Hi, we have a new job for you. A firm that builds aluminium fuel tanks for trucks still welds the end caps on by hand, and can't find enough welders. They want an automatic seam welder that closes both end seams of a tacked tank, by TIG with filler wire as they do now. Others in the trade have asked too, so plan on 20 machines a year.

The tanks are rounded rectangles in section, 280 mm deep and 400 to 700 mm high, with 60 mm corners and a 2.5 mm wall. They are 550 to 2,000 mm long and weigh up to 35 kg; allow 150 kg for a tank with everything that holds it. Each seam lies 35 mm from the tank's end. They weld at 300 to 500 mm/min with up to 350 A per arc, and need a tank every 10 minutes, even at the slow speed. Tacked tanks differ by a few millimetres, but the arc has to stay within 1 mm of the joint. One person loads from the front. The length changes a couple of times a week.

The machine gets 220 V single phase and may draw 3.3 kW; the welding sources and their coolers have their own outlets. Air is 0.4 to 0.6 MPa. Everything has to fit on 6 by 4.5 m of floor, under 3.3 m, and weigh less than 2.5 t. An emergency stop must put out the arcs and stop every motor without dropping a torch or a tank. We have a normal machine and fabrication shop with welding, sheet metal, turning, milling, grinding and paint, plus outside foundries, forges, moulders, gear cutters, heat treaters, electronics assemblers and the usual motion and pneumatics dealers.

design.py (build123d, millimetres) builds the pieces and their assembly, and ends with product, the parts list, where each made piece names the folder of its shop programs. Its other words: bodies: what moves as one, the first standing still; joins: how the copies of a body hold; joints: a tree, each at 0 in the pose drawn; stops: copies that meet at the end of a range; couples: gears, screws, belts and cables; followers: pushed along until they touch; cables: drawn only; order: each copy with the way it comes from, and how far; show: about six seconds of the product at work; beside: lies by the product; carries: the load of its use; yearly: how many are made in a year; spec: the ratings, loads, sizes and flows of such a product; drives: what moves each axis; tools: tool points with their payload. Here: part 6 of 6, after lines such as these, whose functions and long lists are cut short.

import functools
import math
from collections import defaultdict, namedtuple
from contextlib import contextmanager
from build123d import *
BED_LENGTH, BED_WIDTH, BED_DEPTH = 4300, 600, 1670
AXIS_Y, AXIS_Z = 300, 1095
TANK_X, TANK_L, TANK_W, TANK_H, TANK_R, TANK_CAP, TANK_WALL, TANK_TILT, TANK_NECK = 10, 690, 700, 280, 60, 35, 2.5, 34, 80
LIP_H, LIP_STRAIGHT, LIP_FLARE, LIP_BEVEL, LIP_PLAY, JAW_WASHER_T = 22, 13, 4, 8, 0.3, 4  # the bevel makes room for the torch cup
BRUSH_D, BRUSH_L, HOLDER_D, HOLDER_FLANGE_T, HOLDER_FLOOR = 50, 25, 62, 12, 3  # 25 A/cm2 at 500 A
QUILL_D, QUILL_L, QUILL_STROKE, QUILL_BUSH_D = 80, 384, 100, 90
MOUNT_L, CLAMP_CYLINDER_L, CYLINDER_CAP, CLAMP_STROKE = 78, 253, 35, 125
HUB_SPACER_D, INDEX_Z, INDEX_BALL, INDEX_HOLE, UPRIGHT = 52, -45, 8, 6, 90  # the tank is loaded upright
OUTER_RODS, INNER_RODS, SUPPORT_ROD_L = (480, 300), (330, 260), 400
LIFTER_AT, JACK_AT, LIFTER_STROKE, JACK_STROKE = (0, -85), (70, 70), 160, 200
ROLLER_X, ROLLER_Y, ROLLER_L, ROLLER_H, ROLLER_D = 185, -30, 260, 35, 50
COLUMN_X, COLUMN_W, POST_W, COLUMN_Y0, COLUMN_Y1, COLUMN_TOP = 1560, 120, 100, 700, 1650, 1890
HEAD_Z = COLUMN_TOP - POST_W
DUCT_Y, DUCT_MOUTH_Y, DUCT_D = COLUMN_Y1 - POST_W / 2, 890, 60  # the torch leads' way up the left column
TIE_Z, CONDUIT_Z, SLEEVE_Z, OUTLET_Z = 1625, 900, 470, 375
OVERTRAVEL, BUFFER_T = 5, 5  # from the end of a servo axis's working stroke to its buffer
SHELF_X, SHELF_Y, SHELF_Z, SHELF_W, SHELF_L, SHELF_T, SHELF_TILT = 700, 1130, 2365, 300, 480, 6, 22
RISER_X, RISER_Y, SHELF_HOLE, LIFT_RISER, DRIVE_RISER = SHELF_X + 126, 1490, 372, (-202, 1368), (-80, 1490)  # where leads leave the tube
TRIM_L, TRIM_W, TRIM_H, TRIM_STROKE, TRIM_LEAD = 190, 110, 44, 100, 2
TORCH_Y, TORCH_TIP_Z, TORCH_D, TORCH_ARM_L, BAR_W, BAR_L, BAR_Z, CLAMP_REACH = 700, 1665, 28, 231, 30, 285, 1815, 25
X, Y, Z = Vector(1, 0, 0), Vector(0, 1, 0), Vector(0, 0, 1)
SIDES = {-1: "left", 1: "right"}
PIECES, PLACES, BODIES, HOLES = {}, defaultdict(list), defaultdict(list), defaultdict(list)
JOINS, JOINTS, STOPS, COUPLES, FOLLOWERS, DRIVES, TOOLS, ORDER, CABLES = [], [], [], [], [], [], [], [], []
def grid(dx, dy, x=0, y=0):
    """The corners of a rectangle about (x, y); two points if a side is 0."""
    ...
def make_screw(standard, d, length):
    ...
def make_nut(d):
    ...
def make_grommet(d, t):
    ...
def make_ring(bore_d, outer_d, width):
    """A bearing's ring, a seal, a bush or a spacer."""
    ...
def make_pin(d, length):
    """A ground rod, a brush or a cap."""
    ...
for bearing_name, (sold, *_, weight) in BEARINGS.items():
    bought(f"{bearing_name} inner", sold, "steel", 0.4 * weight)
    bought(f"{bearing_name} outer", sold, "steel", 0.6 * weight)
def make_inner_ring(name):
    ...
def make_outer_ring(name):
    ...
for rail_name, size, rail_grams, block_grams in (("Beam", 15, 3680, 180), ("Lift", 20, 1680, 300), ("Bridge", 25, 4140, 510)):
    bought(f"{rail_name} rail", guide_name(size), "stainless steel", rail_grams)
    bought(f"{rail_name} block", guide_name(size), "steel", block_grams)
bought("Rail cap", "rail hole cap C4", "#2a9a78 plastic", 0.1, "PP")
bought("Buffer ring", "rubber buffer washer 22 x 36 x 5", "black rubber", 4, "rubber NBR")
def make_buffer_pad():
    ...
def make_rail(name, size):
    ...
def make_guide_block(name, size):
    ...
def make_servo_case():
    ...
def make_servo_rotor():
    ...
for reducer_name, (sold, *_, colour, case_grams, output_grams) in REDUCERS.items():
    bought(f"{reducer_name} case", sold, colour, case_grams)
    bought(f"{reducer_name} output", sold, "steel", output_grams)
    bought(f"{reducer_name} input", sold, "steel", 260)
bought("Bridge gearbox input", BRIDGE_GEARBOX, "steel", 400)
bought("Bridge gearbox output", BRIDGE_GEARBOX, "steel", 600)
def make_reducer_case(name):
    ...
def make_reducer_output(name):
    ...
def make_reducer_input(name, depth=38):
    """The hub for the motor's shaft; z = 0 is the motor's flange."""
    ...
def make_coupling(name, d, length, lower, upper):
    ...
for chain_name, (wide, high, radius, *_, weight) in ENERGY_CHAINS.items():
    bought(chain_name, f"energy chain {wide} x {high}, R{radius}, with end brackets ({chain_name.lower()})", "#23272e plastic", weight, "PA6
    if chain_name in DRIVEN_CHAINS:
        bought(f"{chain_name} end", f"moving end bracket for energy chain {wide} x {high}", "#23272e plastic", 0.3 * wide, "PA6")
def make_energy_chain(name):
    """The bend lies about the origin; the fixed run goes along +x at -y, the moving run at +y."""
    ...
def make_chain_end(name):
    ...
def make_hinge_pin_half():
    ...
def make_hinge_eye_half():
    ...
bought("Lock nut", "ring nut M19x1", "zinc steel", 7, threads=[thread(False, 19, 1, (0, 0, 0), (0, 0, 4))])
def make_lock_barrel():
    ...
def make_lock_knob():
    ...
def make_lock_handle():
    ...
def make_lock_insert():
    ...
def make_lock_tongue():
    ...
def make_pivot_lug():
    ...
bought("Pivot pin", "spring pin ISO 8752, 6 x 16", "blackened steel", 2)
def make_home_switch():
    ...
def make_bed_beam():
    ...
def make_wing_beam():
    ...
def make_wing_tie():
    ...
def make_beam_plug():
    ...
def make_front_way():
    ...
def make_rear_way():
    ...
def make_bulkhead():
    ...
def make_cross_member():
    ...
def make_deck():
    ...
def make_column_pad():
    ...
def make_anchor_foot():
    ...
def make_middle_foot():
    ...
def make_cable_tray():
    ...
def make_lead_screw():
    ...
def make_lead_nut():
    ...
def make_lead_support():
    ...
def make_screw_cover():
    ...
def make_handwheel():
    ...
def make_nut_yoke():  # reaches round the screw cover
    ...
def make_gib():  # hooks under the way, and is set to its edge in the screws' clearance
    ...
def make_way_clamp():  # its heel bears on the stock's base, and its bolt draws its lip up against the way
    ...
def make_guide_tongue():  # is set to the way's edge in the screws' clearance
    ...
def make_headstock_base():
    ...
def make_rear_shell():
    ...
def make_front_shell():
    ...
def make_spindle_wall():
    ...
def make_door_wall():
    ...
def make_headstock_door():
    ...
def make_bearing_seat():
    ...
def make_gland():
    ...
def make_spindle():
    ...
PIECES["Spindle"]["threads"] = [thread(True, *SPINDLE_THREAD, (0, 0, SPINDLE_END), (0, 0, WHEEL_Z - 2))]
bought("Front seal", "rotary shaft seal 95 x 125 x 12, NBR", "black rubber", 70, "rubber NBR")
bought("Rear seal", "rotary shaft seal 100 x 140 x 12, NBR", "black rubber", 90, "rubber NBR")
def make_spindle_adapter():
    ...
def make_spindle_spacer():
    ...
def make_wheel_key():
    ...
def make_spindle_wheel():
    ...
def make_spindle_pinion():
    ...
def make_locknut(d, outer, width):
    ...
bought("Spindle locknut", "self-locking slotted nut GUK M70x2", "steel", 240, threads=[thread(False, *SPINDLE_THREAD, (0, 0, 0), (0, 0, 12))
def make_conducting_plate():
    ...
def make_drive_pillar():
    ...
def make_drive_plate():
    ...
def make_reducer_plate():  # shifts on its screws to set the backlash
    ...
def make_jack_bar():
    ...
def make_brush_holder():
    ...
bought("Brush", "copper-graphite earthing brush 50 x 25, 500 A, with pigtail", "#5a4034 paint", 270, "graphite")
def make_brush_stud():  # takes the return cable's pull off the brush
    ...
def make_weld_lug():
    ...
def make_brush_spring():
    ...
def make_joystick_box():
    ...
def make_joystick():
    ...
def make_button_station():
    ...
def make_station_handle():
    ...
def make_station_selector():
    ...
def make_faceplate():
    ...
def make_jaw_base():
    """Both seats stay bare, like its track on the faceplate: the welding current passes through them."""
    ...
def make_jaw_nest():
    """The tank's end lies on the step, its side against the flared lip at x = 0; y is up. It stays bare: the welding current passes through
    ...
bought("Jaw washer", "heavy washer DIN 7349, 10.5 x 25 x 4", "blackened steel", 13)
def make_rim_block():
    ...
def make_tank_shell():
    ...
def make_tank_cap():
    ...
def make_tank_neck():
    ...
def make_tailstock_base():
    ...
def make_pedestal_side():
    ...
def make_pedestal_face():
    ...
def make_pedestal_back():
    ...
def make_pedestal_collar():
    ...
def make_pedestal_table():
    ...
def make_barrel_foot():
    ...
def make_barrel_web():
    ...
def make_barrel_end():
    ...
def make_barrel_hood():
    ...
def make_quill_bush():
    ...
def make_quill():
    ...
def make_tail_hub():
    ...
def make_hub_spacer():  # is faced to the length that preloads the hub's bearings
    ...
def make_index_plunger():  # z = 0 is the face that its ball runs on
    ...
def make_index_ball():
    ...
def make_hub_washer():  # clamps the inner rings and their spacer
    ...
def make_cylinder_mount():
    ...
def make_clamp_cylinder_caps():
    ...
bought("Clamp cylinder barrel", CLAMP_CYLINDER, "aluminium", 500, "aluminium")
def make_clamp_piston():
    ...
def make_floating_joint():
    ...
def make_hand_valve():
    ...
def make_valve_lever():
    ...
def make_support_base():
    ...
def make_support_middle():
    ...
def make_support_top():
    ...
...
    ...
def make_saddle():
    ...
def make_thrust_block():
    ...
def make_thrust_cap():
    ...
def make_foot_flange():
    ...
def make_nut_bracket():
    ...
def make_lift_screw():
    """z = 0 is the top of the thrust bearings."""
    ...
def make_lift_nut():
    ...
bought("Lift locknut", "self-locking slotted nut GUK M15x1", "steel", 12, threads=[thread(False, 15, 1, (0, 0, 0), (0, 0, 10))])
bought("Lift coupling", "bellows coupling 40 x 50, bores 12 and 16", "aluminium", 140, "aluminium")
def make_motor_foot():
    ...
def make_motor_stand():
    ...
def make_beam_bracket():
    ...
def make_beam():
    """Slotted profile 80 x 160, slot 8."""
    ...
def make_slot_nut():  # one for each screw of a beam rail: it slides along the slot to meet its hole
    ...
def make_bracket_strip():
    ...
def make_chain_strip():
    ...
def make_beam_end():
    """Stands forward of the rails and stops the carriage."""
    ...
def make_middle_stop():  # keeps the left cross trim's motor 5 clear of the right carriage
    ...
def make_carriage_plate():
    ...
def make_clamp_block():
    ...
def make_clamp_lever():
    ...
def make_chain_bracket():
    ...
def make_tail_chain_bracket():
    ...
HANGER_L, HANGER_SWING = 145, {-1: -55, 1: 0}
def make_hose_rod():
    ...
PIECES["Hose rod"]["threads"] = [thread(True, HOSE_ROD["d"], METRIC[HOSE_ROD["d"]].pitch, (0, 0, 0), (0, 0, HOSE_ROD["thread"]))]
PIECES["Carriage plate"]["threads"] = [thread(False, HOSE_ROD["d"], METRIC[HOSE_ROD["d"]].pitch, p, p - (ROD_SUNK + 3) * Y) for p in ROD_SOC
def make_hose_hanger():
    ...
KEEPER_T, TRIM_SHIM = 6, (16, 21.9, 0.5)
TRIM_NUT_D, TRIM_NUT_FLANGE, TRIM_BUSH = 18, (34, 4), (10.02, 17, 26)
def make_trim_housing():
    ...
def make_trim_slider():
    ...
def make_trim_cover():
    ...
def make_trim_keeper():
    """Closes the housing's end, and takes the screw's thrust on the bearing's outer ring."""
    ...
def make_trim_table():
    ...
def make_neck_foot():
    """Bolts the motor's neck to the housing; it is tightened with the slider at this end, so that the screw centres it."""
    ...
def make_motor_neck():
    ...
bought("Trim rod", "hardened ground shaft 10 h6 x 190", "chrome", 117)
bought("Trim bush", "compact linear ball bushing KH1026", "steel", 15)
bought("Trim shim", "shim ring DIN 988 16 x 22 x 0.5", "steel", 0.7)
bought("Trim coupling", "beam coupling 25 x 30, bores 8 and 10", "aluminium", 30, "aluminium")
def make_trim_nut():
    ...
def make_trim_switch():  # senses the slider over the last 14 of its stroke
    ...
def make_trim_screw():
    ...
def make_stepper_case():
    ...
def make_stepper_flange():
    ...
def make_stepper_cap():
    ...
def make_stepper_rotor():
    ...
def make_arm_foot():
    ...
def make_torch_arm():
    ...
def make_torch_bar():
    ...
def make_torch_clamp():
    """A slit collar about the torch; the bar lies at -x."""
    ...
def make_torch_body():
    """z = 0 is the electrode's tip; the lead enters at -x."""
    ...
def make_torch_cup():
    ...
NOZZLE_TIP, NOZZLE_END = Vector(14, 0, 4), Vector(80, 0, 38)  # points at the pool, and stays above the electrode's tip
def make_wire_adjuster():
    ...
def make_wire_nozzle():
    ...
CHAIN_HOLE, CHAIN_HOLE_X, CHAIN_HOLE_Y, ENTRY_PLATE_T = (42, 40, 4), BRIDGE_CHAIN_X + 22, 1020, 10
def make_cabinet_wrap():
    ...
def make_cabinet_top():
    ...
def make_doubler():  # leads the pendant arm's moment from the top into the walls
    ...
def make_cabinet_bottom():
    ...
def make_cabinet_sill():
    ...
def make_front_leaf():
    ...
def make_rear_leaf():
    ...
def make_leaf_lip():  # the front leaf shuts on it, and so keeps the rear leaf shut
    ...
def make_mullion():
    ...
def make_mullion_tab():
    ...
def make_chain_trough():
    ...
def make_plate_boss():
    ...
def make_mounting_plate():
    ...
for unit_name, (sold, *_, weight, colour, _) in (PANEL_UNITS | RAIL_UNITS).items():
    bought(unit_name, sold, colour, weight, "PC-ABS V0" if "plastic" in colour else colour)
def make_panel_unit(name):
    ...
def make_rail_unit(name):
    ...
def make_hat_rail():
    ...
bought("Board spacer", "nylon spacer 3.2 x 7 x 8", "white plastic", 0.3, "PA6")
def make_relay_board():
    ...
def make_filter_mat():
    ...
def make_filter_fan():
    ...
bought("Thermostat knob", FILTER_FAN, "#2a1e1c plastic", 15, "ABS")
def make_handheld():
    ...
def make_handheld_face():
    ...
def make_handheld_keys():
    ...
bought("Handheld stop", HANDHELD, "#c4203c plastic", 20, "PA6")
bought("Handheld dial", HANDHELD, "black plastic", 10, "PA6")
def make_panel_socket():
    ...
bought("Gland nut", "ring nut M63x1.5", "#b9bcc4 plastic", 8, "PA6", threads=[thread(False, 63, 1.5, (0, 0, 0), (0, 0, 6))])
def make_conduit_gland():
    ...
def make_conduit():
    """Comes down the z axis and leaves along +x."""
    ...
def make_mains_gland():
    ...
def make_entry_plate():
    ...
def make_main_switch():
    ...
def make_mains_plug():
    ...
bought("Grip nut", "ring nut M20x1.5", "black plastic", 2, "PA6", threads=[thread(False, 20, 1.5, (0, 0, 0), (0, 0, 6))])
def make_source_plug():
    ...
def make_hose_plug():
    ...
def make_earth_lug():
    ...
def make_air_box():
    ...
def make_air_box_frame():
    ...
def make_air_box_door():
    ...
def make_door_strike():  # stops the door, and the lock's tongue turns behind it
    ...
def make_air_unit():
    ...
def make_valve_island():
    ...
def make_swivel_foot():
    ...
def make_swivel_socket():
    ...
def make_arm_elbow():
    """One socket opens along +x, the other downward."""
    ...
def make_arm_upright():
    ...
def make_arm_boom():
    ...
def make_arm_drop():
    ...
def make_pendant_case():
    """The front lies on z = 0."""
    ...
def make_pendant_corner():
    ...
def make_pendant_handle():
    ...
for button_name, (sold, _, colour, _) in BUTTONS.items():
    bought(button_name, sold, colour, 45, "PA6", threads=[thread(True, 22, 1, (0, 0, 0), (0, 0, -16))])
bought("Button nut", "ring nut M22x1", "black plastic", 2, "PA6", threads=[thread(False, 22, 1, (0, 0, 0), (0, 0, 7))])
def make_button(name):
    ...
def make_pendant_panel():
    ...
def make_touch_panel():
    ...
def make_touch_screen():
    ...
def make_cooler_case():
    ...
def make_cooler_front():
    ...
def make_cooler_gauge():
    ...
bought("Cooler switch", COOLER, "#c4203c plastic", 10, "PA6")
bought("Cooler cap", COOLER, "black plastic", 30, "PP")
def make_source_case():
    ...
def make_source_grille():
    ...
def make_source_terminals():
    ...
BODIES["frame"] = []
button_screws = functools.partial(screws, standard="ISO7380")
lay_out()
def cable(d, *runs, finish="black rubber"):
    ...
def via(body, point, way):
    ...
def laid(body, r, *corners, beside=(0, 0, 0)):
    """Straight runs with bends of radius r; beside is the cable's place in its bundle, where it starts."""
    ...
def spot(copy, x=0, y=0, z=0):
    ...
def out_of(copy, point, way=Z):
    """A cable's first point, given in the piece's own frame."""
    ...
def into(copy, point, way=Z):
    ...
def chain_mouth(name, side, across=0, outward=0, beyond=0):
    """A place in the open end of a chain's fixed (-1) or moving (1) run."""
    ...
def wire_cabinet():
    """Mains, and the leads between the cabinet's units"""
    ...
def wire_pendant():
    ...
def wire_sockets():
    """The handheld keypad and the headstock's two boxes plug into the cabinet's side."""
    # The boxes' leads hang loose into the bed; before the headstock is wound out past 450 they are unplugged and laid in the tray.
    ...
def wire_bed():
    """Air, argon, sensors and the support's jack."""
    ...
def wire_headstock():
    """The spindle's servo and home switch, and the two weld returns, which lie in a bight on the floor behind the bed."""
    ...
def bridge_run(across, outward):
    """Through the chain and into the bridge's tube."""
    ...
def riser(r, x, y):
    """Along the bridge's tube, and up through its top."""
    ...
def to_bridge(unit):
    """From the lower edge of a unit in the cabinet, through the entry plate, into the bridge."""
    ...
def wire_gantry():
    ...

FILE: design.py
# The torch leads' way to the hose hangers and down from them, and the wire liners' way across to the other torch: place, direction
# For long tanks each liner is plugged into the torch on its own side
LEAD_SAGS = {-1: ((-755, 1065, 2405), (0.85, -0.45, 0.15)), 1: ((745, 1070, 2440), (-0.8, -0.55, 0.1))}
LEAD_WAYS = {-1: [((-345, 830, 2290), (0, 0.6, -0.8)), ((-355, 1000, 2060), (0, 0, -1)), ((-440, 790, 1875), (-0.1, -1, -0.1))],
             1: [((270, 870, 2405), (0.2, 0.85, -0.45)), ((385, 1018, 2190), (0, 0, -1)), ((385, 1018, 1970), (0, 0, -1)), ((315, 830, 1865), (-0.3, -1, 0))]}
LINER_WAYS = {-1: [((-555, 950, 2526), (1, -0.7, 0)), ((0, 560, 2212), (0.5, -0.3, -0.8)), ((120, 460, 1900), (0.6, -0.1, -0.7))],
              1: [((380, 800, 2424), (-0.8, -0.5, -0.25)), ((40, 540, 2150), (0, -0.3, -1)), ((-99, 560, 1805), (-0.8, 0.3, -0.6))]}


def duct_run(source, across):
    """A torch lead from its source up the left column's rear post, forward in the column's head, and into the chain trough."""
    socket, mouth = spot(f"Source terminals-{source}", -120, -25, 130), chain_mouth("Bridge chain", -1, across)
    shift, level = across - 20, HEAD_Z + POST_W / 2
    x, y = shift - COLUMN_X, DUCT_Y - shift
    floor = [(socket.X, socket.Y - 280, 10), (socket.X, socket.Y - 420, 10), (-1000 + shift, BED_DEPTH + 150, 10), (-1000 + shift, y, 10), (-1200, y, 10)]
    column = [(-1380, y, OUTLET_Z), (x, y, OUTLET_Z), (x, DUCT_Y + 15, level), (x, DUCT_MOUTH_Y - shift, level), (mouth.X, DUCT_MOUTH_Y - shift, level), (mouth.X, CHAIN_HOLE_Y - 30, level)]
    return via("frame", socket, -Y) + laid("frame", 65, *floor, *column) + via("frame", mouth - 20 * Y, Y)


def wire_torches():
    for k, (s, side) in enumerate(SIDES.items(), 1):
        shelf, feeder, edge = f"Shelf-{k}", f"Feeder-{k}", s * (RISER_X - SHELF_X)
        across = 20 + 10.5 * s
        cable(20, duct_run(k, across), bridge_run(across, 0), riser(75, s * RISER_X, RISER_Y),
              out_of(shelf, (edge, SHELF_HOLE, 3), (0, -0.5, 1)), out_of(shelf, (edge, 270, 50), (0, -1, -0.1)), out_of(shelf, (edge, 60, 20), -Y), via("bridge", *LEAD_SAGS[s]),
              out_of(f"Hose hanger-{k}", (0, 0, -HANGER_L), -s * Y), *(via(f"{side} carriage", *point) for point in LEAD_WAYS[s]), into(f"Torch body-{k}", (-22, 0, 205), -X))
        cable(1.2, out_of(feeder, (0, SPOOL_AT[1] - 30, SPOOL_AT[2] - 117), (0, -1, 0.25)), into(feeder, (0, 200, 78), (0, 1, -0.25)), finish="aluminium")  # filler wire
        cable(6, to_bridge(f"DC driver-{k}"), riser(50, s * (RISER_X + 16), RISER_Y + 12), out_of(shelf, (s * 60, SHELF_L + 35, 0)),
              out_of(feeder, (s * 80, 420, 30), -Y), out_of(feeder, (s * 78, 260, 32), -Y), into(feeder, (s * 60, 200, 50), Y))
        cable(7, out_of(feeder, (50, 20, 90), -Y), *(via(f"{SIDES[-s]} carriage" if n else "bridge", *point) for n, point in enumerate(LINER_WAYS[s])),
              into(f"Wire nozzle-{3 - k}", NOZZLE_END, NOZZLE_END - NOZZLE_TIP))


for wiring in (wire_cabinet, wire_pendant, wire_sockets, wire_bed, wire_headstock, wire_gantry, wire_torches):
    wiring()

# ---------------------------------------------------------------- The weld

ARC_GAP, TRIM_DOWN = 3, 20


def turned_to(turn):
    return dict.fromkeys(("spindle", "tail faceplate"), turn - TANK_TILT)


def seam_pose(turn, along):
    """The torches stand over the seam's highest line, with the tank turned so far from lying flat; along is the end of a flat side, -1 or 1."""
    corners = [Vector(*c).rotate(Axis.Z, turn) for c in grid(TANK_W - 2 * TANK_R, TANK_H - 2 * TANK_R)]
    corner = max(corners, key=lambda c: (round(c.Y), along * c.X))
    return turned_to(turn) | {"bridge": round(AXIS_Y + corner.X - TORCH_Y, 1), "lift": round(AXIS_Z + corner.Y + TANK_R + ARC_GAP + TRIM_DOWN - TORCH_TIP_Z, 1)}


trims = {f"{side} cross trim": TANK_X + s * (TANK_L / 2 - TANK_CAP) - round(spot(f"Torch cup-{k}").X) for k, (s, side) in enumerate(SIDES.items(), 1)}
trims |= {f"{side} height trim": -TRIM_DOWN for side in SIDES.values()}
SHOW = [{"move": seam_pose(UPRIGHT, -1) | {"lift": 0} | trims, "seconds": 0.8}, {"move": seam_pose(UPRIGHT, -1), "seconds": 0.4}]
for quarter in range(4):  # along a flat side the bridge travels; round a corner the spindle turns, and bridge and lift follow
    SHOW.append({"move": seam_pose(UPRIGHT + 90 * quarter, 1), "seconds": 0.6 if quarter % 2 else 0.2, "steady": True})
    SHOW += [{"move": seam_pose(UPRIGHT + 90 * quarter + turn, -1), "seconds": 0.07, "steady": True} for turn in range(10, 91, 10)]
SHOW += [{"move": {"lift": 0} | dict.fromkeys(trims, 0), "seconds": 0.4},  # the support takes the tank, the quill lets go, and the next one is clamped
         {"move": {"bridge": 0, "support lift": LIFTER_STROKE}, "seconds": 0.6}, {"move": {"valve lever": 90, "quill": QUILL_STROKE}, "seconds": 0.4},
         {"move": {"valve lever": 0, "quill": 0}, "seconds": 0.4}, {"move": {"support lift": 0}, "seconds": 0.4}, {"move": turned_to(360 + TANK_TILT), "seconds": 0.4}]


def copies(name, piece):
    return [place * piece for place in PLACES[name]]


if __name__ == "__main__":
    assembly = Compound(children=[
        *copies("Bed beam", make_bed_beam()),  # Bed beam
        *copies("Bulkhead", make_bulkhead()),  # Bulkhead
        *copies("Cross member", make_cross_member()),  # Cross member
        *copies("Front way", make_front_way()),  # Front way
        *copies("Rear way", make_rear_way()),  # Rear way
        *copies("Cable tray", make_cable_tray()),  # Cable tray
        *copies("Wing beam", make_wing_beam()),  # Wing beam
        *copies("Wing tie", make_wing_tie()),  # Wing tie
        *copies("Beam plug", make_beam_plug()),  # Beam plug
        *copies("Middle foot", make_middle_foot()),  # Middle foot
        *copies("Anchor foot", make_anchor_foot()),  # Anchor foot
        *copies("Column pad", make_column_pad()),  # Column pad
        *copies("Deck", make_deck()),  # Deck
        *copies("Lead screw", make_lead_screw()),  # Lead screw
        *copies("Lead nut", make_lead_nut()),  # Lead nut
        *copies("Lead support", make_lead_support()),  # Lead support
        *copies("Nut yoke", make_nut_yoke()),  # Nut yoke
        *copies("Cap screw M8x25", make_screw("ISO4762", 8, 25)),  # Cap screw M8x25
        *copies("Cap screw M6x50", make_screw("ISO4762", 6, 50)),  # Cap screw M6x50
        *copies("Screw cover", make_screw_cover()),  # Screw cover
        *copies("Button screw M4x8", make_screw("ISO7380", 4, 8)),  # Button screw M4x8
        *copies("Handwheel", make_handwheel()),  # Handwheel
        *copies("Set screw M6x10", make_screw("ISO4026", 6, 10)),  # Set screw M6x10
        *copies("Way clamp", make_way_clamp()),  # Way clamp
        *copies("Gib", make_gib()),  # Gib
        *copies("Support base", make_support_base()),  # Support base
        *copies("Cap screw M10x25", make_screw("ISO4762", 10, 25)),  # Cap screw M10x25
        *copies("Ball bushing", make_ball_bushing()),  # Ball bushing
        *copies("Cap screw M5x16", make_screw("ISO4762", 5, 16)),  # Cap screw M5x16
        *copies("Jack body", make_jack_body()),  # Jack body
        *copies("Jack spindle", make_jack_spindle()),  # Jack spindle
        *copies("Cap screw M6x20", make_screw("ISO4762", 6, 20)),  # Cap screw M6x20
        *copies("Support middle", make_support_middle()),  # Support middle
        *copies("Rod holder", make_rod_holder()),  # Rod holder
        *copies("Support rod", make_pin(25, SUPPORT_ROD_L)),  # Support rod
        *copies("Set screw M6x8", make_screw("ISO4026", 6, 8)),  # Set screw M6x8
        *copies("Lifter body", make_lifter_body()),  # Lifter body
        *copies("Lifter piston", make_lifter_piston()),  # Lifter piston
        *copies("Support top", make_support_top()),  # Support top
        *copies("Roller cheek", make_roller_cheek()),  # Roller cheek
        *copies("Roller skirt", make_roller_skirt()),  # Roller skirt
        *copies("Roller axle", make_roller_axle()),  # Roller axle
        *copies("Roller", make_ring(15.1, ROLLER_D, ROLLER_L - 6)),  # Roller
        *copies("Button screw M8x20", make_screw("ISO7380", 8, 20)),  # Button screw M8x20
        *copies("Peg bar", make_peg_bar()),  # Peg bar
        *copies("Stop peg", make_stop_peg()),  # Stop peg
        *copies("Cap screw M12x50", make_screw("ISO4762", 12, 50)),  # Cap screw M12x50
        *copies("Headstock base", make_headstock_base()),  # Headstock base
        *copies("Spindle wall", make_spindle_wall()),  # Spindle wall
        *copies("Drive pillar", make_drive_pillar()),  # Drive pillar
        *copies("Door wall", make_door_wall()),  # Door wall
        *copies("Rear shell", make_rear_shell()),  # Rear shell
        *copies("Front shell", make_front_shell()),  # Front shell
        *copies("Button screw M5x12", make_screw("ISO7380", 5, 12)),  # Button screw M5x12
        *copies("Guide tongue", make_guide_tongue()),  # Guide tongue
        *copies("Bearing seat", make_bearing_seat()),  # Bearing seat
        *copies("Spindle bearing inner", make_inner_ring("Spindle bearing")),  # Spindle bearing inner
        *copies("Spindle bearing outer", make_outer_ring("Spindle bearing")),  # Spindle bearing outer
        *copies("Rear seal", make_ring(100, 140, 12)),  # Rear seal
        *copies("Gland", make_gland()),  # Gland
        *copies("Front seal", make_ring(95, 125, 12)),  # Front seal
        *copies("Cap screw M10x30", make_screw("ISO4762", 10, 30)),  # Cap screw M10x30
        *copies("Spindle", make_spindle()),  # Spindle
        *copies("Spindle spacer", make_spindle_spacer()),  # Spindle spacer
        *copies("Wheel key", make_wheel_key()),  # Wheel key
        *copies("Spindle wheel", make_spindle_wheel()),  # Spindle wheel
        *copies("Conducting plate", make_conducting_plate()),  # Conducting plate

        *copies("Button screw M6x16", make_screw("ISO7380", 6, 16)),  # Button screw M6x16
        *copies("Cap screw M8x20", make_screw("ISO4762", 8, 20)),  # Cap screw M8x20
        *copies("Spindle locknut", make_locknut(70, 92, 12)),  # Spindle locknut
        *copies("Spindle adapter", make_spindle_adapter()),  # Spindle adapter
        *copies("Faceplate", make_faceplate()),  # Faceplate
        *copies("Rim block", make_rim_block()),  # Rim block
        *copies("Cap screw M12x30", make_screw("ISO4762", 12, 30)),  # Cap screw M12x30
        *copies("Jaw base", make_jaw_base()),  # Jaw base
        *copies("Jaw washer", make_ring(10.5, 25, JAW_WASHER_T)),  # Jaw washer
        *copies("Cap screw M10x35", make_screw("ISO4762", 10, 35)),  # Cap screw M10x35
        *copies("Jaw nest", make_jaw_nest()),  # Jaw nest
        *copies("Nut M10", make_nut(10)),  # Nut M10
        *copies("Hex screw M10x140", make_screw("ISO4017", 10, 140)),  # Hex screw M10x140
        *copies("Drive plate", make_drive_plate()),  # Drive plate
        *copies("Jack bar", make_jack_bar()),  # Jack bar
        *copies("Reducer plate", make_reducer_plate()),  # Reducer plate
        *copies("Nut M6", make_nut(6)),  # Nut M6
        *copies("Hex screw M6x40", make_screw("ISO4017", 6, 40)),  # Hex screw M6x40
        *copies("Spindle reducer case", make_reducer_case("Spindle reducer")),  # Spindle reducer case
        *copies("Spindle reducer output", make_reducer_output("Spindle reducer")),  # Spindle reducer output
        *copies("Spindle reducer input", make_reducer_input("Spindle reducer input")),  # Spindle reducer input
        *copies("Servo case", make_servo_case()),  # Servo case
        *copies("Servo rotor", make_servo_rotor()),  # Servo rotor
        *copies("Spindle pinion", make_spindle_pinion()),  # Spindle pinion
        *copies("Home switch", make_home_switch()),  # Home switch
        *copies("Cap screw M3x16", make_screw("ISO4762", 3, 16)),  # Cap screw M3x16
        *copies("Brush holder", make_brush_holder()),  # Brush holder
        *copies("Cap screw M5x20", make_screw("ISO4762", 5, 20)),  # Cap screw M5x20
        *copies("Brush stud", make_brush_stud()),  # Brush stud
        *copies("Weld lug", make_weld_lug()),  # Weld lug
        *copies("Nut M12", make_nut(12)),  # Nut M12
        *copies("Brush spring", make_brush_spring()),  # Brush spring
        *copies("Brush", make_pin(BRUSH_D, BRUSH_L)),  # Brush
        *copies("Joystick box", make_joystick_box()),  # Joystick box
        *copies("Joystick", make_joystick()),  # Joystick
        *copies("Cap screw M4x40", make_screw("ISO4762", 4, 40)),  # Cap screw M4x40
        *copies("Button station", make_button_station()),  # Button station
        *copies("Station handle", make_station_handle()),  # Station handle
        *copies("Station selector", make_station_selector()),  # Station selector
        *copies("Hex screw M12x50", make_screw("ISO4017", 12, 50)),  # Hex screw M12x50
        *copies("Headstock door", make_headstock_door()),  # Headstock door
        *copies("Lock barrel", make_lock_barrel()),  # Lock barrel
        *copies("Lock knob", make_lock_knob()),  # Lock knob
        *copies("Lock nut", make_locknut(19, 26, 4)),  # Lock nut
        *copies("Lock tongue", make_lock_tongue()),  # Lock tongue
        *copies("Button screw M6x8", make_screw("ISO7380", 6, 8)),  # Button screw M6x8
        *copies("Hinge pin half", make_hinge_pin_half()),  # Hinge pin half
        *copies("Hinge eye half", make_hinge_eye_half()),  # Hinge eye half
        *copies("Grommet 70x4", make_grommet(70, 4)),  # Grommet 70x4
        *copies("Tailstock base", make_tailstock_base()),  # Tailstock base
        *copies("Pedestal face", make_pedestal_face()),  # Pedestal face
        *copies("Pedestal back", make_pedestal_back()),  # Pedestal back
        *copies("Pedestal side", make_pedestal_side()),  # Pedestal side
        *copies("Pedestal collar", make_pedestal_collar()),  # Pedestal collar
        *copies("Pedestal table", make_pedestal_table()),  # Pedestal table
        *copies("Barrel foot", make_barrel_foot()),  # Barrel foot
        *copies("Barrel web", make_barrel_web()),  # Barrel web
        *copies("Barrel hood", make_barrel_hood()),  # Barrel hood
        *copies("Quill bush", make_quill_bush()),  # Quill bush
        *copies("Clamp cylinder caps", make_clamp_cylinder_caps()),  # Clamp cylinder caps
        *copies("Clamp cylinder barrel", make_ring(80, 86, CLAMP_CYLINDER_L - 2 * CYLINDER_CAP)),  # Clamp cylinder barrel
        *copies("Clamp piston", make_clamp_piston()),  # Clamp piston
        *copies("Cylinder mount", make_cylinder_mount()),  # Cylinder mount
        *copies("Barrel end", make_barrel_end()),  # Barrel end
        *copies("Cap screw M10x120", make_screw("ISO4762", 10, 120)),  # Cap screw M10x120
        *copies("Floating joint", make_floating_joint()),  # Floating joint
        *copies("Quill", make_quill()),  # Quill
        *copies("Cap screw M8x16", make_screw("ISO4762", 8, 16)),  # Cap screw M8x16
        *copies("Hex screw M10x45", make_screw("ISO4017", 10, 45)),  # Hex screw M10x45
        *copies("Tail hub", make_tail_hub()),  # Tail hub
        *copies("Hub spacer", make_hub_spacer()),  # Hub spacer
        *copies("Hub bearing inner", make_inner_ring("Hub bearing")),  # Hub bearing inner
        *copies("Hub bearing outer", make_outer_ring("Hub bearing")),  # Hub bearing outer
        *copies("Hub washer", make_hub_washer()),  # Hub washer
        *copies("Cap screw M12x25", make_screw("ISO4762", 12, 25)),  # Cap screw M12x25
        *copies("Index plunger", make_index_plunger()),  # Index plunger
        *copies("Index ball", make_index_ball()),  # Index ball
        *copies("Hand valve", make_hand_valve()),  # Hand valve
        *copies("Valve lever", make_valve_lever()),  # Valve lever
        *copies("Tail chain", make_energy_chain("Tail chain")),  # Tail chain
        *copies("Button screw M4x10", make_screw("ISO7380", 4, 10)),  # Button screw M4x10
        *copies("Tail chain bracket", make_tail_chain_bracket()),  # Tail chain bracket
        *copies("Cap screw M5x12", make_screw("ISO4762", 5, 12)),  # Cap screw M5x12
        *copies("Column foot", make_column_foot()),  # Column foot
        *copies("Cabinet post", make_cabinet_post()),  # Cabinet post
        *copies("Duct post", make_duct_post()),  # Duct post
        *copies("Column rail", make_column_rail()),  # Column rail
        *copies("Left column head", make_left_column_head()),  # Left column head
        *copies("Rail pad", make_rail_pad()),  # Rail pad
        *copies("Lower panel", make_lower_panel()),  # Lower panel
        *copies("Upper panel", make_upper_panel()),  # Upper panel
        *copies("Knee cheek", make_knee_cheek()),  # Knee cheek
        *copies("Knee soffit", make_knee_soffit()),  # Knee soffit
        *copies("Head plug", make_head_plug()),  # Head plug
        *copies("Box plate", make_box_plate()),  # Box plate
        *copies("Nose cap", make_nose_cap()),  # Nose cap
        *copies("Cap screw M6x16", make_screw("ISO4762", 6, 16)),  # Cap screw M6x16
        *copies("Bridge rail", make_rail("Bridge rail", 25)),  # Bridge rail
        *copies("Bridge block", make_guide_block("Bridge block", 25)),  # Bridge block
        *copies("Cap screw M6x30", make_screw("ISO4762", 6, 30)),  # Cap screw M6x30
        *copies("Rail stop", make_rail_stop()),  # Rail stop
        *copies("Cap screw M6x45", make_screw("ISO4762", 6, 45)),  # Cap screw M6x45
        *copies("Buffer pad", make_buffer_pad()),  # Buffer pad
        *copies("Rack", make_rack()),  # Rack
        *copies("Grommet 60x6", make_grommet(60, 6)),  # Grommet 60x6
        *copies("Grommet 60x8", make_grommet(60, 8)),  # Grommet 60x8
        *copies("Column post", make_column_post()),  # Column post
        *copies("Rear post", make_rear_post()),  # Rear post
        *copies("Right column head", make_right_column_head()),  # Right column head
        *copies("Tie", make_tie()),  # Tie
        *copies("Tie plate", make_tie_plate()),  # Tie plate
        *copies("Bridge tube", make_bridge_tube()),  # Bridge tube
        *copies("Bridge foot", make_bridge_foot()),  # Bridge foot
        *copies("Bridge end", make_bridge_end()),  # Bridge end
        *copies("Bridge gusset", make_bridge_gusset()),  # Bridge gusset
        *copies("Pillow pad", make_pillow_pad()),  # Pillow pad
        *copies("Shelf post", make_shelf_post()),  # Shelf post
        *copies("Shelf", make_shelf()),  # Shelf
        *copies("Saddle pad", make_saddle_pad()),  # Saddle pad
        *copies("Gearbox pad", make_gearbox_pad()),  # Gearbox pad
        *copies("Chain post", make_chain_post()),  # Chain post
        *copies("Chain arm", make_chain_arm()),  # Chain arm
        *copies("Bridge chain end", make_chain_end("Bridge chain")),  # Bridge chain end
        *copies("Grommet 46x5", make_grommet(46, 5)),  # Grommet 46x5
        *copies("Grommet 30x6", make_grommet(30, 6)),  # Grommet 30x6
        *copies("Feeder", make_feeder()),  # Feeder
        *copies("Wire spool", make_wire_spool()),  # Wire spool
        *copies("Bridge gearbox case", make_bridge_gearbox_case()),  # Bridge gearbox case
        *copies("Bridge gearbox output", make_bridge_gearbox_output()),  # Bridge gearbox output
        *copies("Bridge gearbox input", make_reducer_input("Bridge gearbox input", GEARBOX_L - GEARBOX_AXIS - 30.1)),  # Bridge gearbox input
        *copies("Cross shaft", make_cross_shaft()),  # Cross shaft
        *copies("Shaft key", make_shaft_key()),  # Shaft key
        *copies("Pillow block", make_pillow_block()),  # Pillow block
        *copies("Pillow ring", make_pillow_ring()),  # Pillow ring
        *copies("Set screw M5x5", make_screw("ISO4026", 5, 5)),  # Set screw M5x5
        *copies("Set screw M6x6", make_screw("ISO4026", 6, 6)),  # Set screw M6x6
        *copies("Pulley", make_pulley()),  # Pulley
        *copies("Pillow washer", make_ring(10.5, 20, 2)),  # Pillow washer
        *copies("Pinion hanger", make_pinion_hanger()),  # Pinion hanger
        *copies("Bearing sleeve", make_bearing_sleeve()),  # Bearing sleeve
        *copies("Set screw M6x25", make_screw("ISO4026", 6, 25)),  # Set screw M6x25
        *copies("Pinion bearing inner", make_inner_ring("Pinion bearing")),  # Pinion bearing inner
        *copies("Pinion bearing outer", make_outer_ring("Pinion bearing")),  # Pinion bearing outer
        *copies("Rack pinion", make_rack_pinion()),  # Rack pinion
        *copies("Pulley spacer", make_ring(20.1, 26, 12)),  # Pulley spacer
        *copies("Cap screw M8x30", make_screw("ISO4762", 8, 30)),  # Cap screw M8x30
        *copies("Nip guard", make_nip_guard()),  # Nip guard
        *copies("Cap screw M5x50", make_screw("ISO4762", 5, 50)),  # Cap screw M5x50
        *copies("Belt", make_belt()),  # Belt
        *copies("Ram plate", make_ram_plate()),  # Ram plate
        *copies("Ram rib", make_ram_rib()),  # Ram rib
        *copies("Cap screw M6x25", make_screw("ISO4762", 6, 25)),  # Cap screw M6x25
        *copies("Lift rail", make_rail("Lift rail", 20)),  # Lift rail
        *copies("Lift block", make_guide_block("Lift block", 20)),  # Lift block
        *copies("Lift screw", make_lift_screw()),  # Lift screw
        *copies("Lift nut", make_lift_nut()),  # Lift nut
        *copies("Nut bracket", make_nut_bracket()),  # Nut bracket
        *copies("Buffer ring", make_ring(22, 36, BUFFER_T)),  # Buffer ring
        *copies("Thrust block", make_thrust_block()),  # Thrust block
        *copies("Thrust bearing inner", make_inner_ring("Thrust bearing")),  # Thrust bearing inner
        *copies("Thrust bearing outer", make_outer_ring("Thrust bearing")),  # Thrust bearing outer
        *copies("Thrust cap", make_thrust_cap()),  # Thrust cap
        *copies("Lift locknut", make_locknut(15, 23.5, 10)),  # Lift locknut
        *copies("Ram bottom", make_ram_bottom()),  # Ram bottom
        *copies("Ram top", make_ram_top()),  # Ram top
        *copies("Foot flange", make_foot_flange()),  # Foot flange
        *copies("Foot bearing inner", make_inner_ring("Foot bearing")),  # Foot bearing inner
        *copies("Foot bearing outer", make_outer_ring("Foot bearing")),  # Foot bearing outer
        *copies("Lift coupling", make_coupling("Lift coupling", 40, 50, 12, 16)),  # Lift coupling
        *copies("Set screw M5x12", make_screw("ISO4026", 5, 12)),  # Set screw M5x12
        *copies("Lift reducer case", make_reducer_case("Lift reducer")),  # Lift reducer case
        *copies("Lift reducer output", make_reducer_output("Lift reducer")),  # Lift reducer output
        *copies("Lift reducer input", make_reducer_input("Lift reducer input")),  # Lift reducer input
        *copies("Motor stand", make_motor_stand()),  # Motor stand
        *copies("Motor foot", make_motor_foot()),  # Motor foot
        *copies("Cap screw M5x80", make_screw("ISO4762", 5, 80)),  # Cap screw M5x80
        *copies("Saddle", make_saddle()),  # Saddle
        *copies("Ram cover", make_ram_cover()),  # Ram cover
        *copies("Home dog", make_home_dog()),  # Home dog
        *copies("Beam", make_beam()),  # Beam
        *copies("Beam bracket", make_beam_bracket()),  # Beam bracket
        *copies("Lift chain end", make_chain_end("Lift chain")),  # Lift chain end
        *copies("Bracket strip", make_bracket_strip()),  # Bracket strip
        *copies("Slot nut", make_slot_nut()),  # Slot nut
        *copies("Beam rail", make_rail("Beam rail", 15)),  # Beam rail
        *copies("Beam block", make_guide_block("Beam block", 15)),  # Beam block
        *copies("Cap screw M4x20", make_screw("ISO4762", 4, 20)),  # Cap screw M4x20
        *copies("Rail cap", make_pin(8, 1.3)),  # Rail cap
        *copies("Chain strip", make_chain_strip()),  # Chain strip
        *copies("Middle stop", make_middle_stop()),  # Middle stop
        *copies("Beam end", make_beam_end()),  # Beam end
        *copies("Left carriage chain", make_energy_chain("Left carriage chain")),  # Left carriage chain
        *copies("Button screw M5x16", make_screw("ISO7380", 5, 16)),  # Button screw M5x16
        *copies("Right carriage chain", make_energy_chain("Right carriage chain")),  # Right carriage chain
        *copies("Lift chain", make_energy_chain("Lift chain")),  # Lift chain
        *copies("Nut M5", make_nut(5)),  # Nut M5
        *copies("Carriage plate", make_carriage_plate()),  # Carriage plate
        *copies("Clamp block", make_clamp_block()),  # Clamp block
        *copies("Hose rod", make_hose_rod()),  # Hose rod
        *copies("Chain bracket", make_chain_bracket()),  # Chain bracket
        *copies("Cap screw M4x12", make_screw("ISO4762", 4, 12)),  # Cap screw M4x12
        *copies("Clamp lever", make_clamp_lever()),  # Clamp lever
        *copies("Hose hanger", make_hose_hanger()),  # Hose hanger
        *copies("Trim housing", make_trim_housing()),  # Trim housing
        *copies("Trim switch", make_trim_switch()),  # Trim switch
        *copies("Button screw M3x12", make_screw("ISO7380", 3, 12)),  # Button screw M3x12
        *copies("Trim slider", make_trim_slider()),  # Trim slider
        *copies("Trim bush", make_ring(*TRIM_BUSH)),  # Trim bush
        *copies("Trim rod", make_pin(10, TRIM_L)),  # Trim rod
        *copies("Set screw M4x16", make_screw("ISO4026", 4, 16)),  # Set screw M4x16
        *copies("Trim screw", make_trim_screw()),  # Trim screw
        *copies("Trim nut", make_trim_nut()),  # Trim nut
        *copies("Trim bearing inner", make_inner_ring("Trim bearing")),  # Trim bearing inner
        *copies("Trim bearing outer", make_outer_ring("Trim bearing")),  # Trim bearing outer
        *copies("Trim shim", make_ring(*TRIM_SHIM)),  # Trim shim
        *copies("Trim keeper", make_trim_keeper()),  # Trim keeper
        *copies("Motor neck", make_motor_neck()),  # Motor neck
        *copies("Neck foot", make_neck_foot()),  # Neck foot
        *copies("Cap screw M4x16", make_screw("ISO4762", 4, 16)),  # Cap screw M4x16
        *copies("Stepper flange", make_stepper_flange()),  # Stepper flange
        *copies("Stepper case", make_stepper_case()),  # Stepper case
        *copies("Stepper cap", make_stepper_cap()),  # Stepper cap
        *copies("Stepper rotor", make_stepper_rotor()),  # Stepper rotor
        *copies("Trim coupling", make_coupling("Trim coupling", 25, 30, 8, 10)),  # Trim coupling
        *copies("Set screw M4x6", make_screw("ISO4026", 4, 6)),  # Set screw M4x6
        *copies("Trim cover", make_trim_cover()),  # Trim cover
        *copies("Cap screw M5x55", make_screw("ISO4762", 5, 55)),  # Cap screw M5x55
        *copies("Trim table", make_trim_table()),  # Trim table
        *copies("Arm foot", make_arm_foot()),  # Arm foot
        *copies("Torch arm", make_torch_arm()),  # Torch arm
        *copies("Torch bar", make_torch_bar()),  # Torch bar
        *copies("Torch clamp", make_torch_clamp()),  # Torch clamp
        *copies("Cap screw M5x40", make_screw("ISO4762", 5, 40)),  # Cap screw M5x40
        *copies("Torch body", make_torch_body()),  # Torch body
        *copies("Torch cup", make_torch_cup()),  # Torch cup
        *copies("Wire adjuster", make_wire_adjuster()),  # Wire adjuster
        *copies("Wire nozzle", make_wire_nozzle()),  # Wire nozzle
        *copies("Cabinet wrap", make_cabinet_wrap()),  # Cabinet wrap
        *copies("Plate boss", make_plate_boss()),  # Plate boss
        *copies("Doubler", make_doubler()),  # Doubler
        *copies("Cabinet top", make_cabinet_top()),  # Cabinet top
        *copies("Cabinet bottom", make_cabinet_bottom()),  # Cabinet bottom
        *copies("Mullion tab", make_mullion_tab()),  # Mullion tab
        *copies("Cabinet sill", make_cabinet_sill()),  # Cabinet sill
        *copies("Pivot lug", make_pivot_lug()),  # Pivot lug
        *copies("Chain trough", make_chain_trough()),  # Chain trough
        *copies("Cap screw M6x10", make_screw("ISO4762", 6, 10)),  # Cap screw M6x10
        *copies("Earth lug", make_earth_lug()),  # Earth lug
        *copies("Mounting plate", make_mounting_plate()),  # Mounting plate
        *copies("Servo drive", make_panel_unit("Servo drive")),  # Servo drive
        *copies("Stepper driver", make_panel_unit("Stepper driver")),  # Stepper driver
        *copies("DC driver", make_panel_unit("DC driver")),  # DC driver
        *copies("Power supply", make_panel_unit("Power supply")),  # Power supply
        *copies("Mains filter", make_panel_unit("Mains filter")),  # Mains filter
        *copies("Controller", make_panel_unit("Controller")),  # Controller
        *copies("Hat rail", make_hat_rail()),  # Hat rail
        *copies("Breaker", make_rail_unit("Breaker")),  # Breaker
        *copies("Contactor", make_rail_unit("Contactor")),  # Contactor
        *copies("Safety relay", make_rail_unit("Safety relay")),  # Safety relay
        *copies("Motor contactor", make_rail_unit("Motor contactor")),  # Motor contactor
        *copies("Motor terminals", make_rail_unit("Motor terminals")),  # Motor terminals
        *copies("Terminal row", make_rail_unit("Terminal row")),  # Terminal row
        *copies("Board spacer", make_ring(3.2, 7, 8)),  # Board spacer
        *copies("Relay board", make_relay_board()),  # Relay board
        *copies("Filter fan", make_filter_fan()),  # Filter fan
        *copies("Filter mat", make_filter_mat()),  # Filter mat
        *copies("Thermostat knob", make_pin(34, 22)),  # Thermostat knob
        *copies("Handheld", make_handheld()),  # Handheld
        *copies("Handheld face", make_handheld_face()),  # Handheld face
        *copies("Handheld keys", make_handheld_keys()),  # Handheld keys
        *copies("Handheld stop", make_pin(30, 22)),  # Handheld stop
        *copies("Handheld dial", make_pin(22, 14)),  # Handheld dial
        *copies("Panel socket", make_panel_socket()),  # Panel socket
        *copies("Nut M3", make_nut(3)),  # Nut M3
        *copies("Conduit gland", make_conduit_gland()),  # Conduit gland
        *copies("Gland nut", make_locknut(63, 74, 6)),  # Gland nut
        *copies("Grommet 50x2", make_grommet(50, 2)),  # Grommet 50x2
        *copies("Grommet 52x6", make_grommet(52, 6)),  # Grommet 52x6
        *copies("Conduit", make_conduit()),  # Conduit
        *copies("Mains gland", make_mains_gland()),  # Mains gland
        *copies("Grip nut", make_locknut(20, 27, 6)),  # Grip nut
        *copies("Grommet 8x2", make_grommet(8, 2)),  # Grommet 8x2
        *copies("Main switch", make_main_switch()),  # Main switch
        *copies("Bridge chain", make_energy_chain("Bridge chain")),  # Bridge chain
        *copies("Swivel foot", make_swivel_foot()),  # Swivel foot
        *copies("Swivel socket", make_swivel_socket()),  # Swivel socket
        *copies("Arm upright", make_arm_upright()),  # Arm upright
        *copies("Arm elbow", make_arm_elbow()),  # Arm elbow
        *copies("Arm boom", make_arm_boom()),  # Arm boom
        *copies("Arm drop", make_arm_drop()),  # Arm drop
        *copies("Pendant case", make_pendant_case()),  # Pendant case
        *copies("Pendant corner", make_pendant_corner()),  # Pendant corner
        *copies("Pendant handle", make_pendant_handle()),  # Pendant handle
        *copies("Pendant panel", make_pendant_panel()),  # Pendant panel
        *copies("Touch panel", make_touch_panel()),  # Touch panel
        *copies("Touch screen", make_touch_screen()),  # Touch screen
        *copies("Button screw M3x10", make_screw("ISO7380", 3, 10)),  # Button screw M3x10
        *copies("Red button", make_button("Red button")),  # Red button
        *copies("Button nut", make_locknut(22, 28, 7)),  # Button nut
        *copies("Green button", make_button("Green button")),  # Green button
        *copies("Emergency stop", make_button("Emergency stop")),  # Emergency stop
        *copies("Power lamp", make_button("Power lamp")),  # Power lamp
        *copies("Mode selector", make_button("Mode selector")),  # Mode selector
        *copies("Pause button", make_button("Pause button")),  # Pause button
        *copies("Start button", make_button("Start button")),  # Start button
        *copies("Mullion", make_mullion()),  # Mullion
        *copies("Rear leaf", make_rear_leaf()),  # Rear leaf
        *copies("Leaf lip", make_leaf_lip()),  # Leaf lip
        *copies("Pivot pin", make_ring(3.6, 6, 16)),  # Pivot pin
        *copies("Front leaf", make_front_leaf()),  # Front leaf
        *copies("Lock handle", make_lock_handle()),  # Lock handle
        *copies("Entry plate", make_entry_plate()),  # Entry plate
        *copies("Air box", make_air_box()),  # Air box
        *copies("Door strike", make_door_strike()),  # Door strike
        *copies("Air box frame", make_air_box_frame()),  # Air box frame
        *copies("Air unit", make_air_unit()),  # Air unit
        *copies("Valve island", make_valve_island()),  # Valve island
        *copies("Air box door", make_air_box_door()),  # Air box door
        *copies("Lock insert", make_lock_insert()),  # Lock insert
        *copies("Mains plug", make_mains_plug()),  # Mains plug
        *copies("Cooler case", make_cooler_case()),  # Cooler case
        *copies("Cooler front", make_cooler_front()),  # Cooler front
        *copies("Cooler gauge", make_cooler_gauge()),  # Cooler gauge
        *copies("Cooler switch", make_pin(26, 6)),  # Cooler switch
        *copies("Cooler cap", make_pin(70, 22)),  # Cooler cap
        *copies("Source case", make_source_case()),  # Source case
        *copies("Source grille", make_source_grille()),  # Source grille
        *copies("Source terminals", make_source_terminals()),  # Source terminals
        *copies("Source plug", make_source_plug()),  # Source plug
        *copies("Hose plug", make_hose_plug()),  # Hose plug
        *copies("Tank shell", make_tank_shell()),  # Tank shell
        *copies("Tank cap", make_tank_cap()),  # Tank cap
        *copies("Tank neck", make_tank_neck()),  # Tank neck
    ])

product = {
    "name": "Automatic fuel tank seam welder",
    "yearly": 20,
    "pieces": PIECES,

    "bodies": dict(BODIES),
    "joins": JOINS,
    "joints": JOINTS,
    "stops": STOPS,
    "couples": COUPLES,
    "followers": FOLLOWERS,
    "drives": DRIVES,
    "tools": TOOLS,
    # Supply rails
    #   220 V single phase, 20 A: plug, cord grip, main switch, breaker, mains filter; from there to the 24 V supply and, by the contactor, to the three servo drives
    #   24 V, 25 A: supply; by the terminal row to controller, safety relay, relay board (fused 4 A, with the fan) and sensors; by the motor contactor and the
    #     motor terminals to four stepper drivers and three DC drivers; each behind a fuse terminal
    #   380 V three phase: the two welding sources, each on its own cord; 220 V: the two coolers, each on its own cord (coiled up as drawn)
    #   Earth: terminal row; screws of their own for cabinet and frame, mounting plate and both leaves; the servos by their cables
    #   Air 0.4 to 0.6 MPa: filter-regulator, valve island; by the 5/3 valve (relays K4, K9) to the support cylinder; by the dump valve (relay K10),
    #     the tail chain and the hand valve to the clamp cylinder. K10 closes only while the spindle stands, the arcs are out and the support is up
    #   Argon: valve island, welding sources, torch leads. Water: coolers, welding sources, torch leads; a flow switch stops its source
    # Motors, brakes and encoders (one 11 mm hybrid cable each: 4 x 1.5 mm2 for 15 A peak, brake pair, shielded encoder pairs)
    #   spindle: servo drive 3, brake relay K1; conduit, column post, loop behind the bed
    #   bridge: servo drive 1, brake relay K2; bridge chain, bridge tube
    #   lift: servo drive 2, brake relay K3; bridge chain, bridge tube, lift chain
    #   four trim steppers, 3 A: stepper drivers 1 to 4; bridge, lift and carriage chains (4 x 0.5 mm2, and three screened cores for the home switch)
    #   two wire feeders: DC drivers 1 and 2; bridge chain, bridge tube. Support jack: DC driver 3; air box, tray. Fan: relay board
    # Sensors, to the controller's inputs
    #   home switches of spindle (conduit), bridge (cabinet's rear wall) and lift (bridge chain); those of the four trims by their
    #     motors' cables and their drivers' command leads; the jack's potentiometer (tray); the safety relay's state
    #   limits: the bridge's home switch at the rear and a switch of its own at the front (left column's head, cabinet's rear wall); the lift's
    #     switch at both ends, by its two dogs
    #   reed switches of the support (tray) and the clamp (tray, tail chain); air and argon switches (air box)
    # Welding: relays K5 to K8 switch both argon valves and both arc starts. Torch leads (current, gas, water) stay outside the cabinet: rear post and
    #   head of the left column, their own half of the bridge chain, hose hangers. Return: tank, bare jaws, faceplate, adapter, spindle, wheel,
    #   copper plate, one 500 A brush and one 95 mm2 cable for each source
    # Stop: the two-channel buttons on pendant (through the arm) and handheld open the safety relay. It drops both contactors, the servo drives' safe
    #   torque off inputs and the relay board's feed: all ten motors and the fan lose their supply, the brakes close and the arcs go out. Both air valves vent their
    #   lines, and the pilot check valves hold support and quill where they stand
    "cables": CABLES,  # each torch lead is one screened sleeve round current, gas and two water hoses
    "carries": [{"on": ["Roller-1", "Roller-2"], "newtons": 500}, {"on": ["Faceplate-1", "Faceplate-2"], "newtons": 900}],
    "beside": [copy for copy in BODIES["frame"] if copy.startswith(("Cooler", "Source")) and "plug" not in copy],  # they stand on the floor, on their leads
    "order": ORDER,
    "show": SHOW,
    "spec": {"grams": 2200000, "volts": 220, "watts": 3300},
}
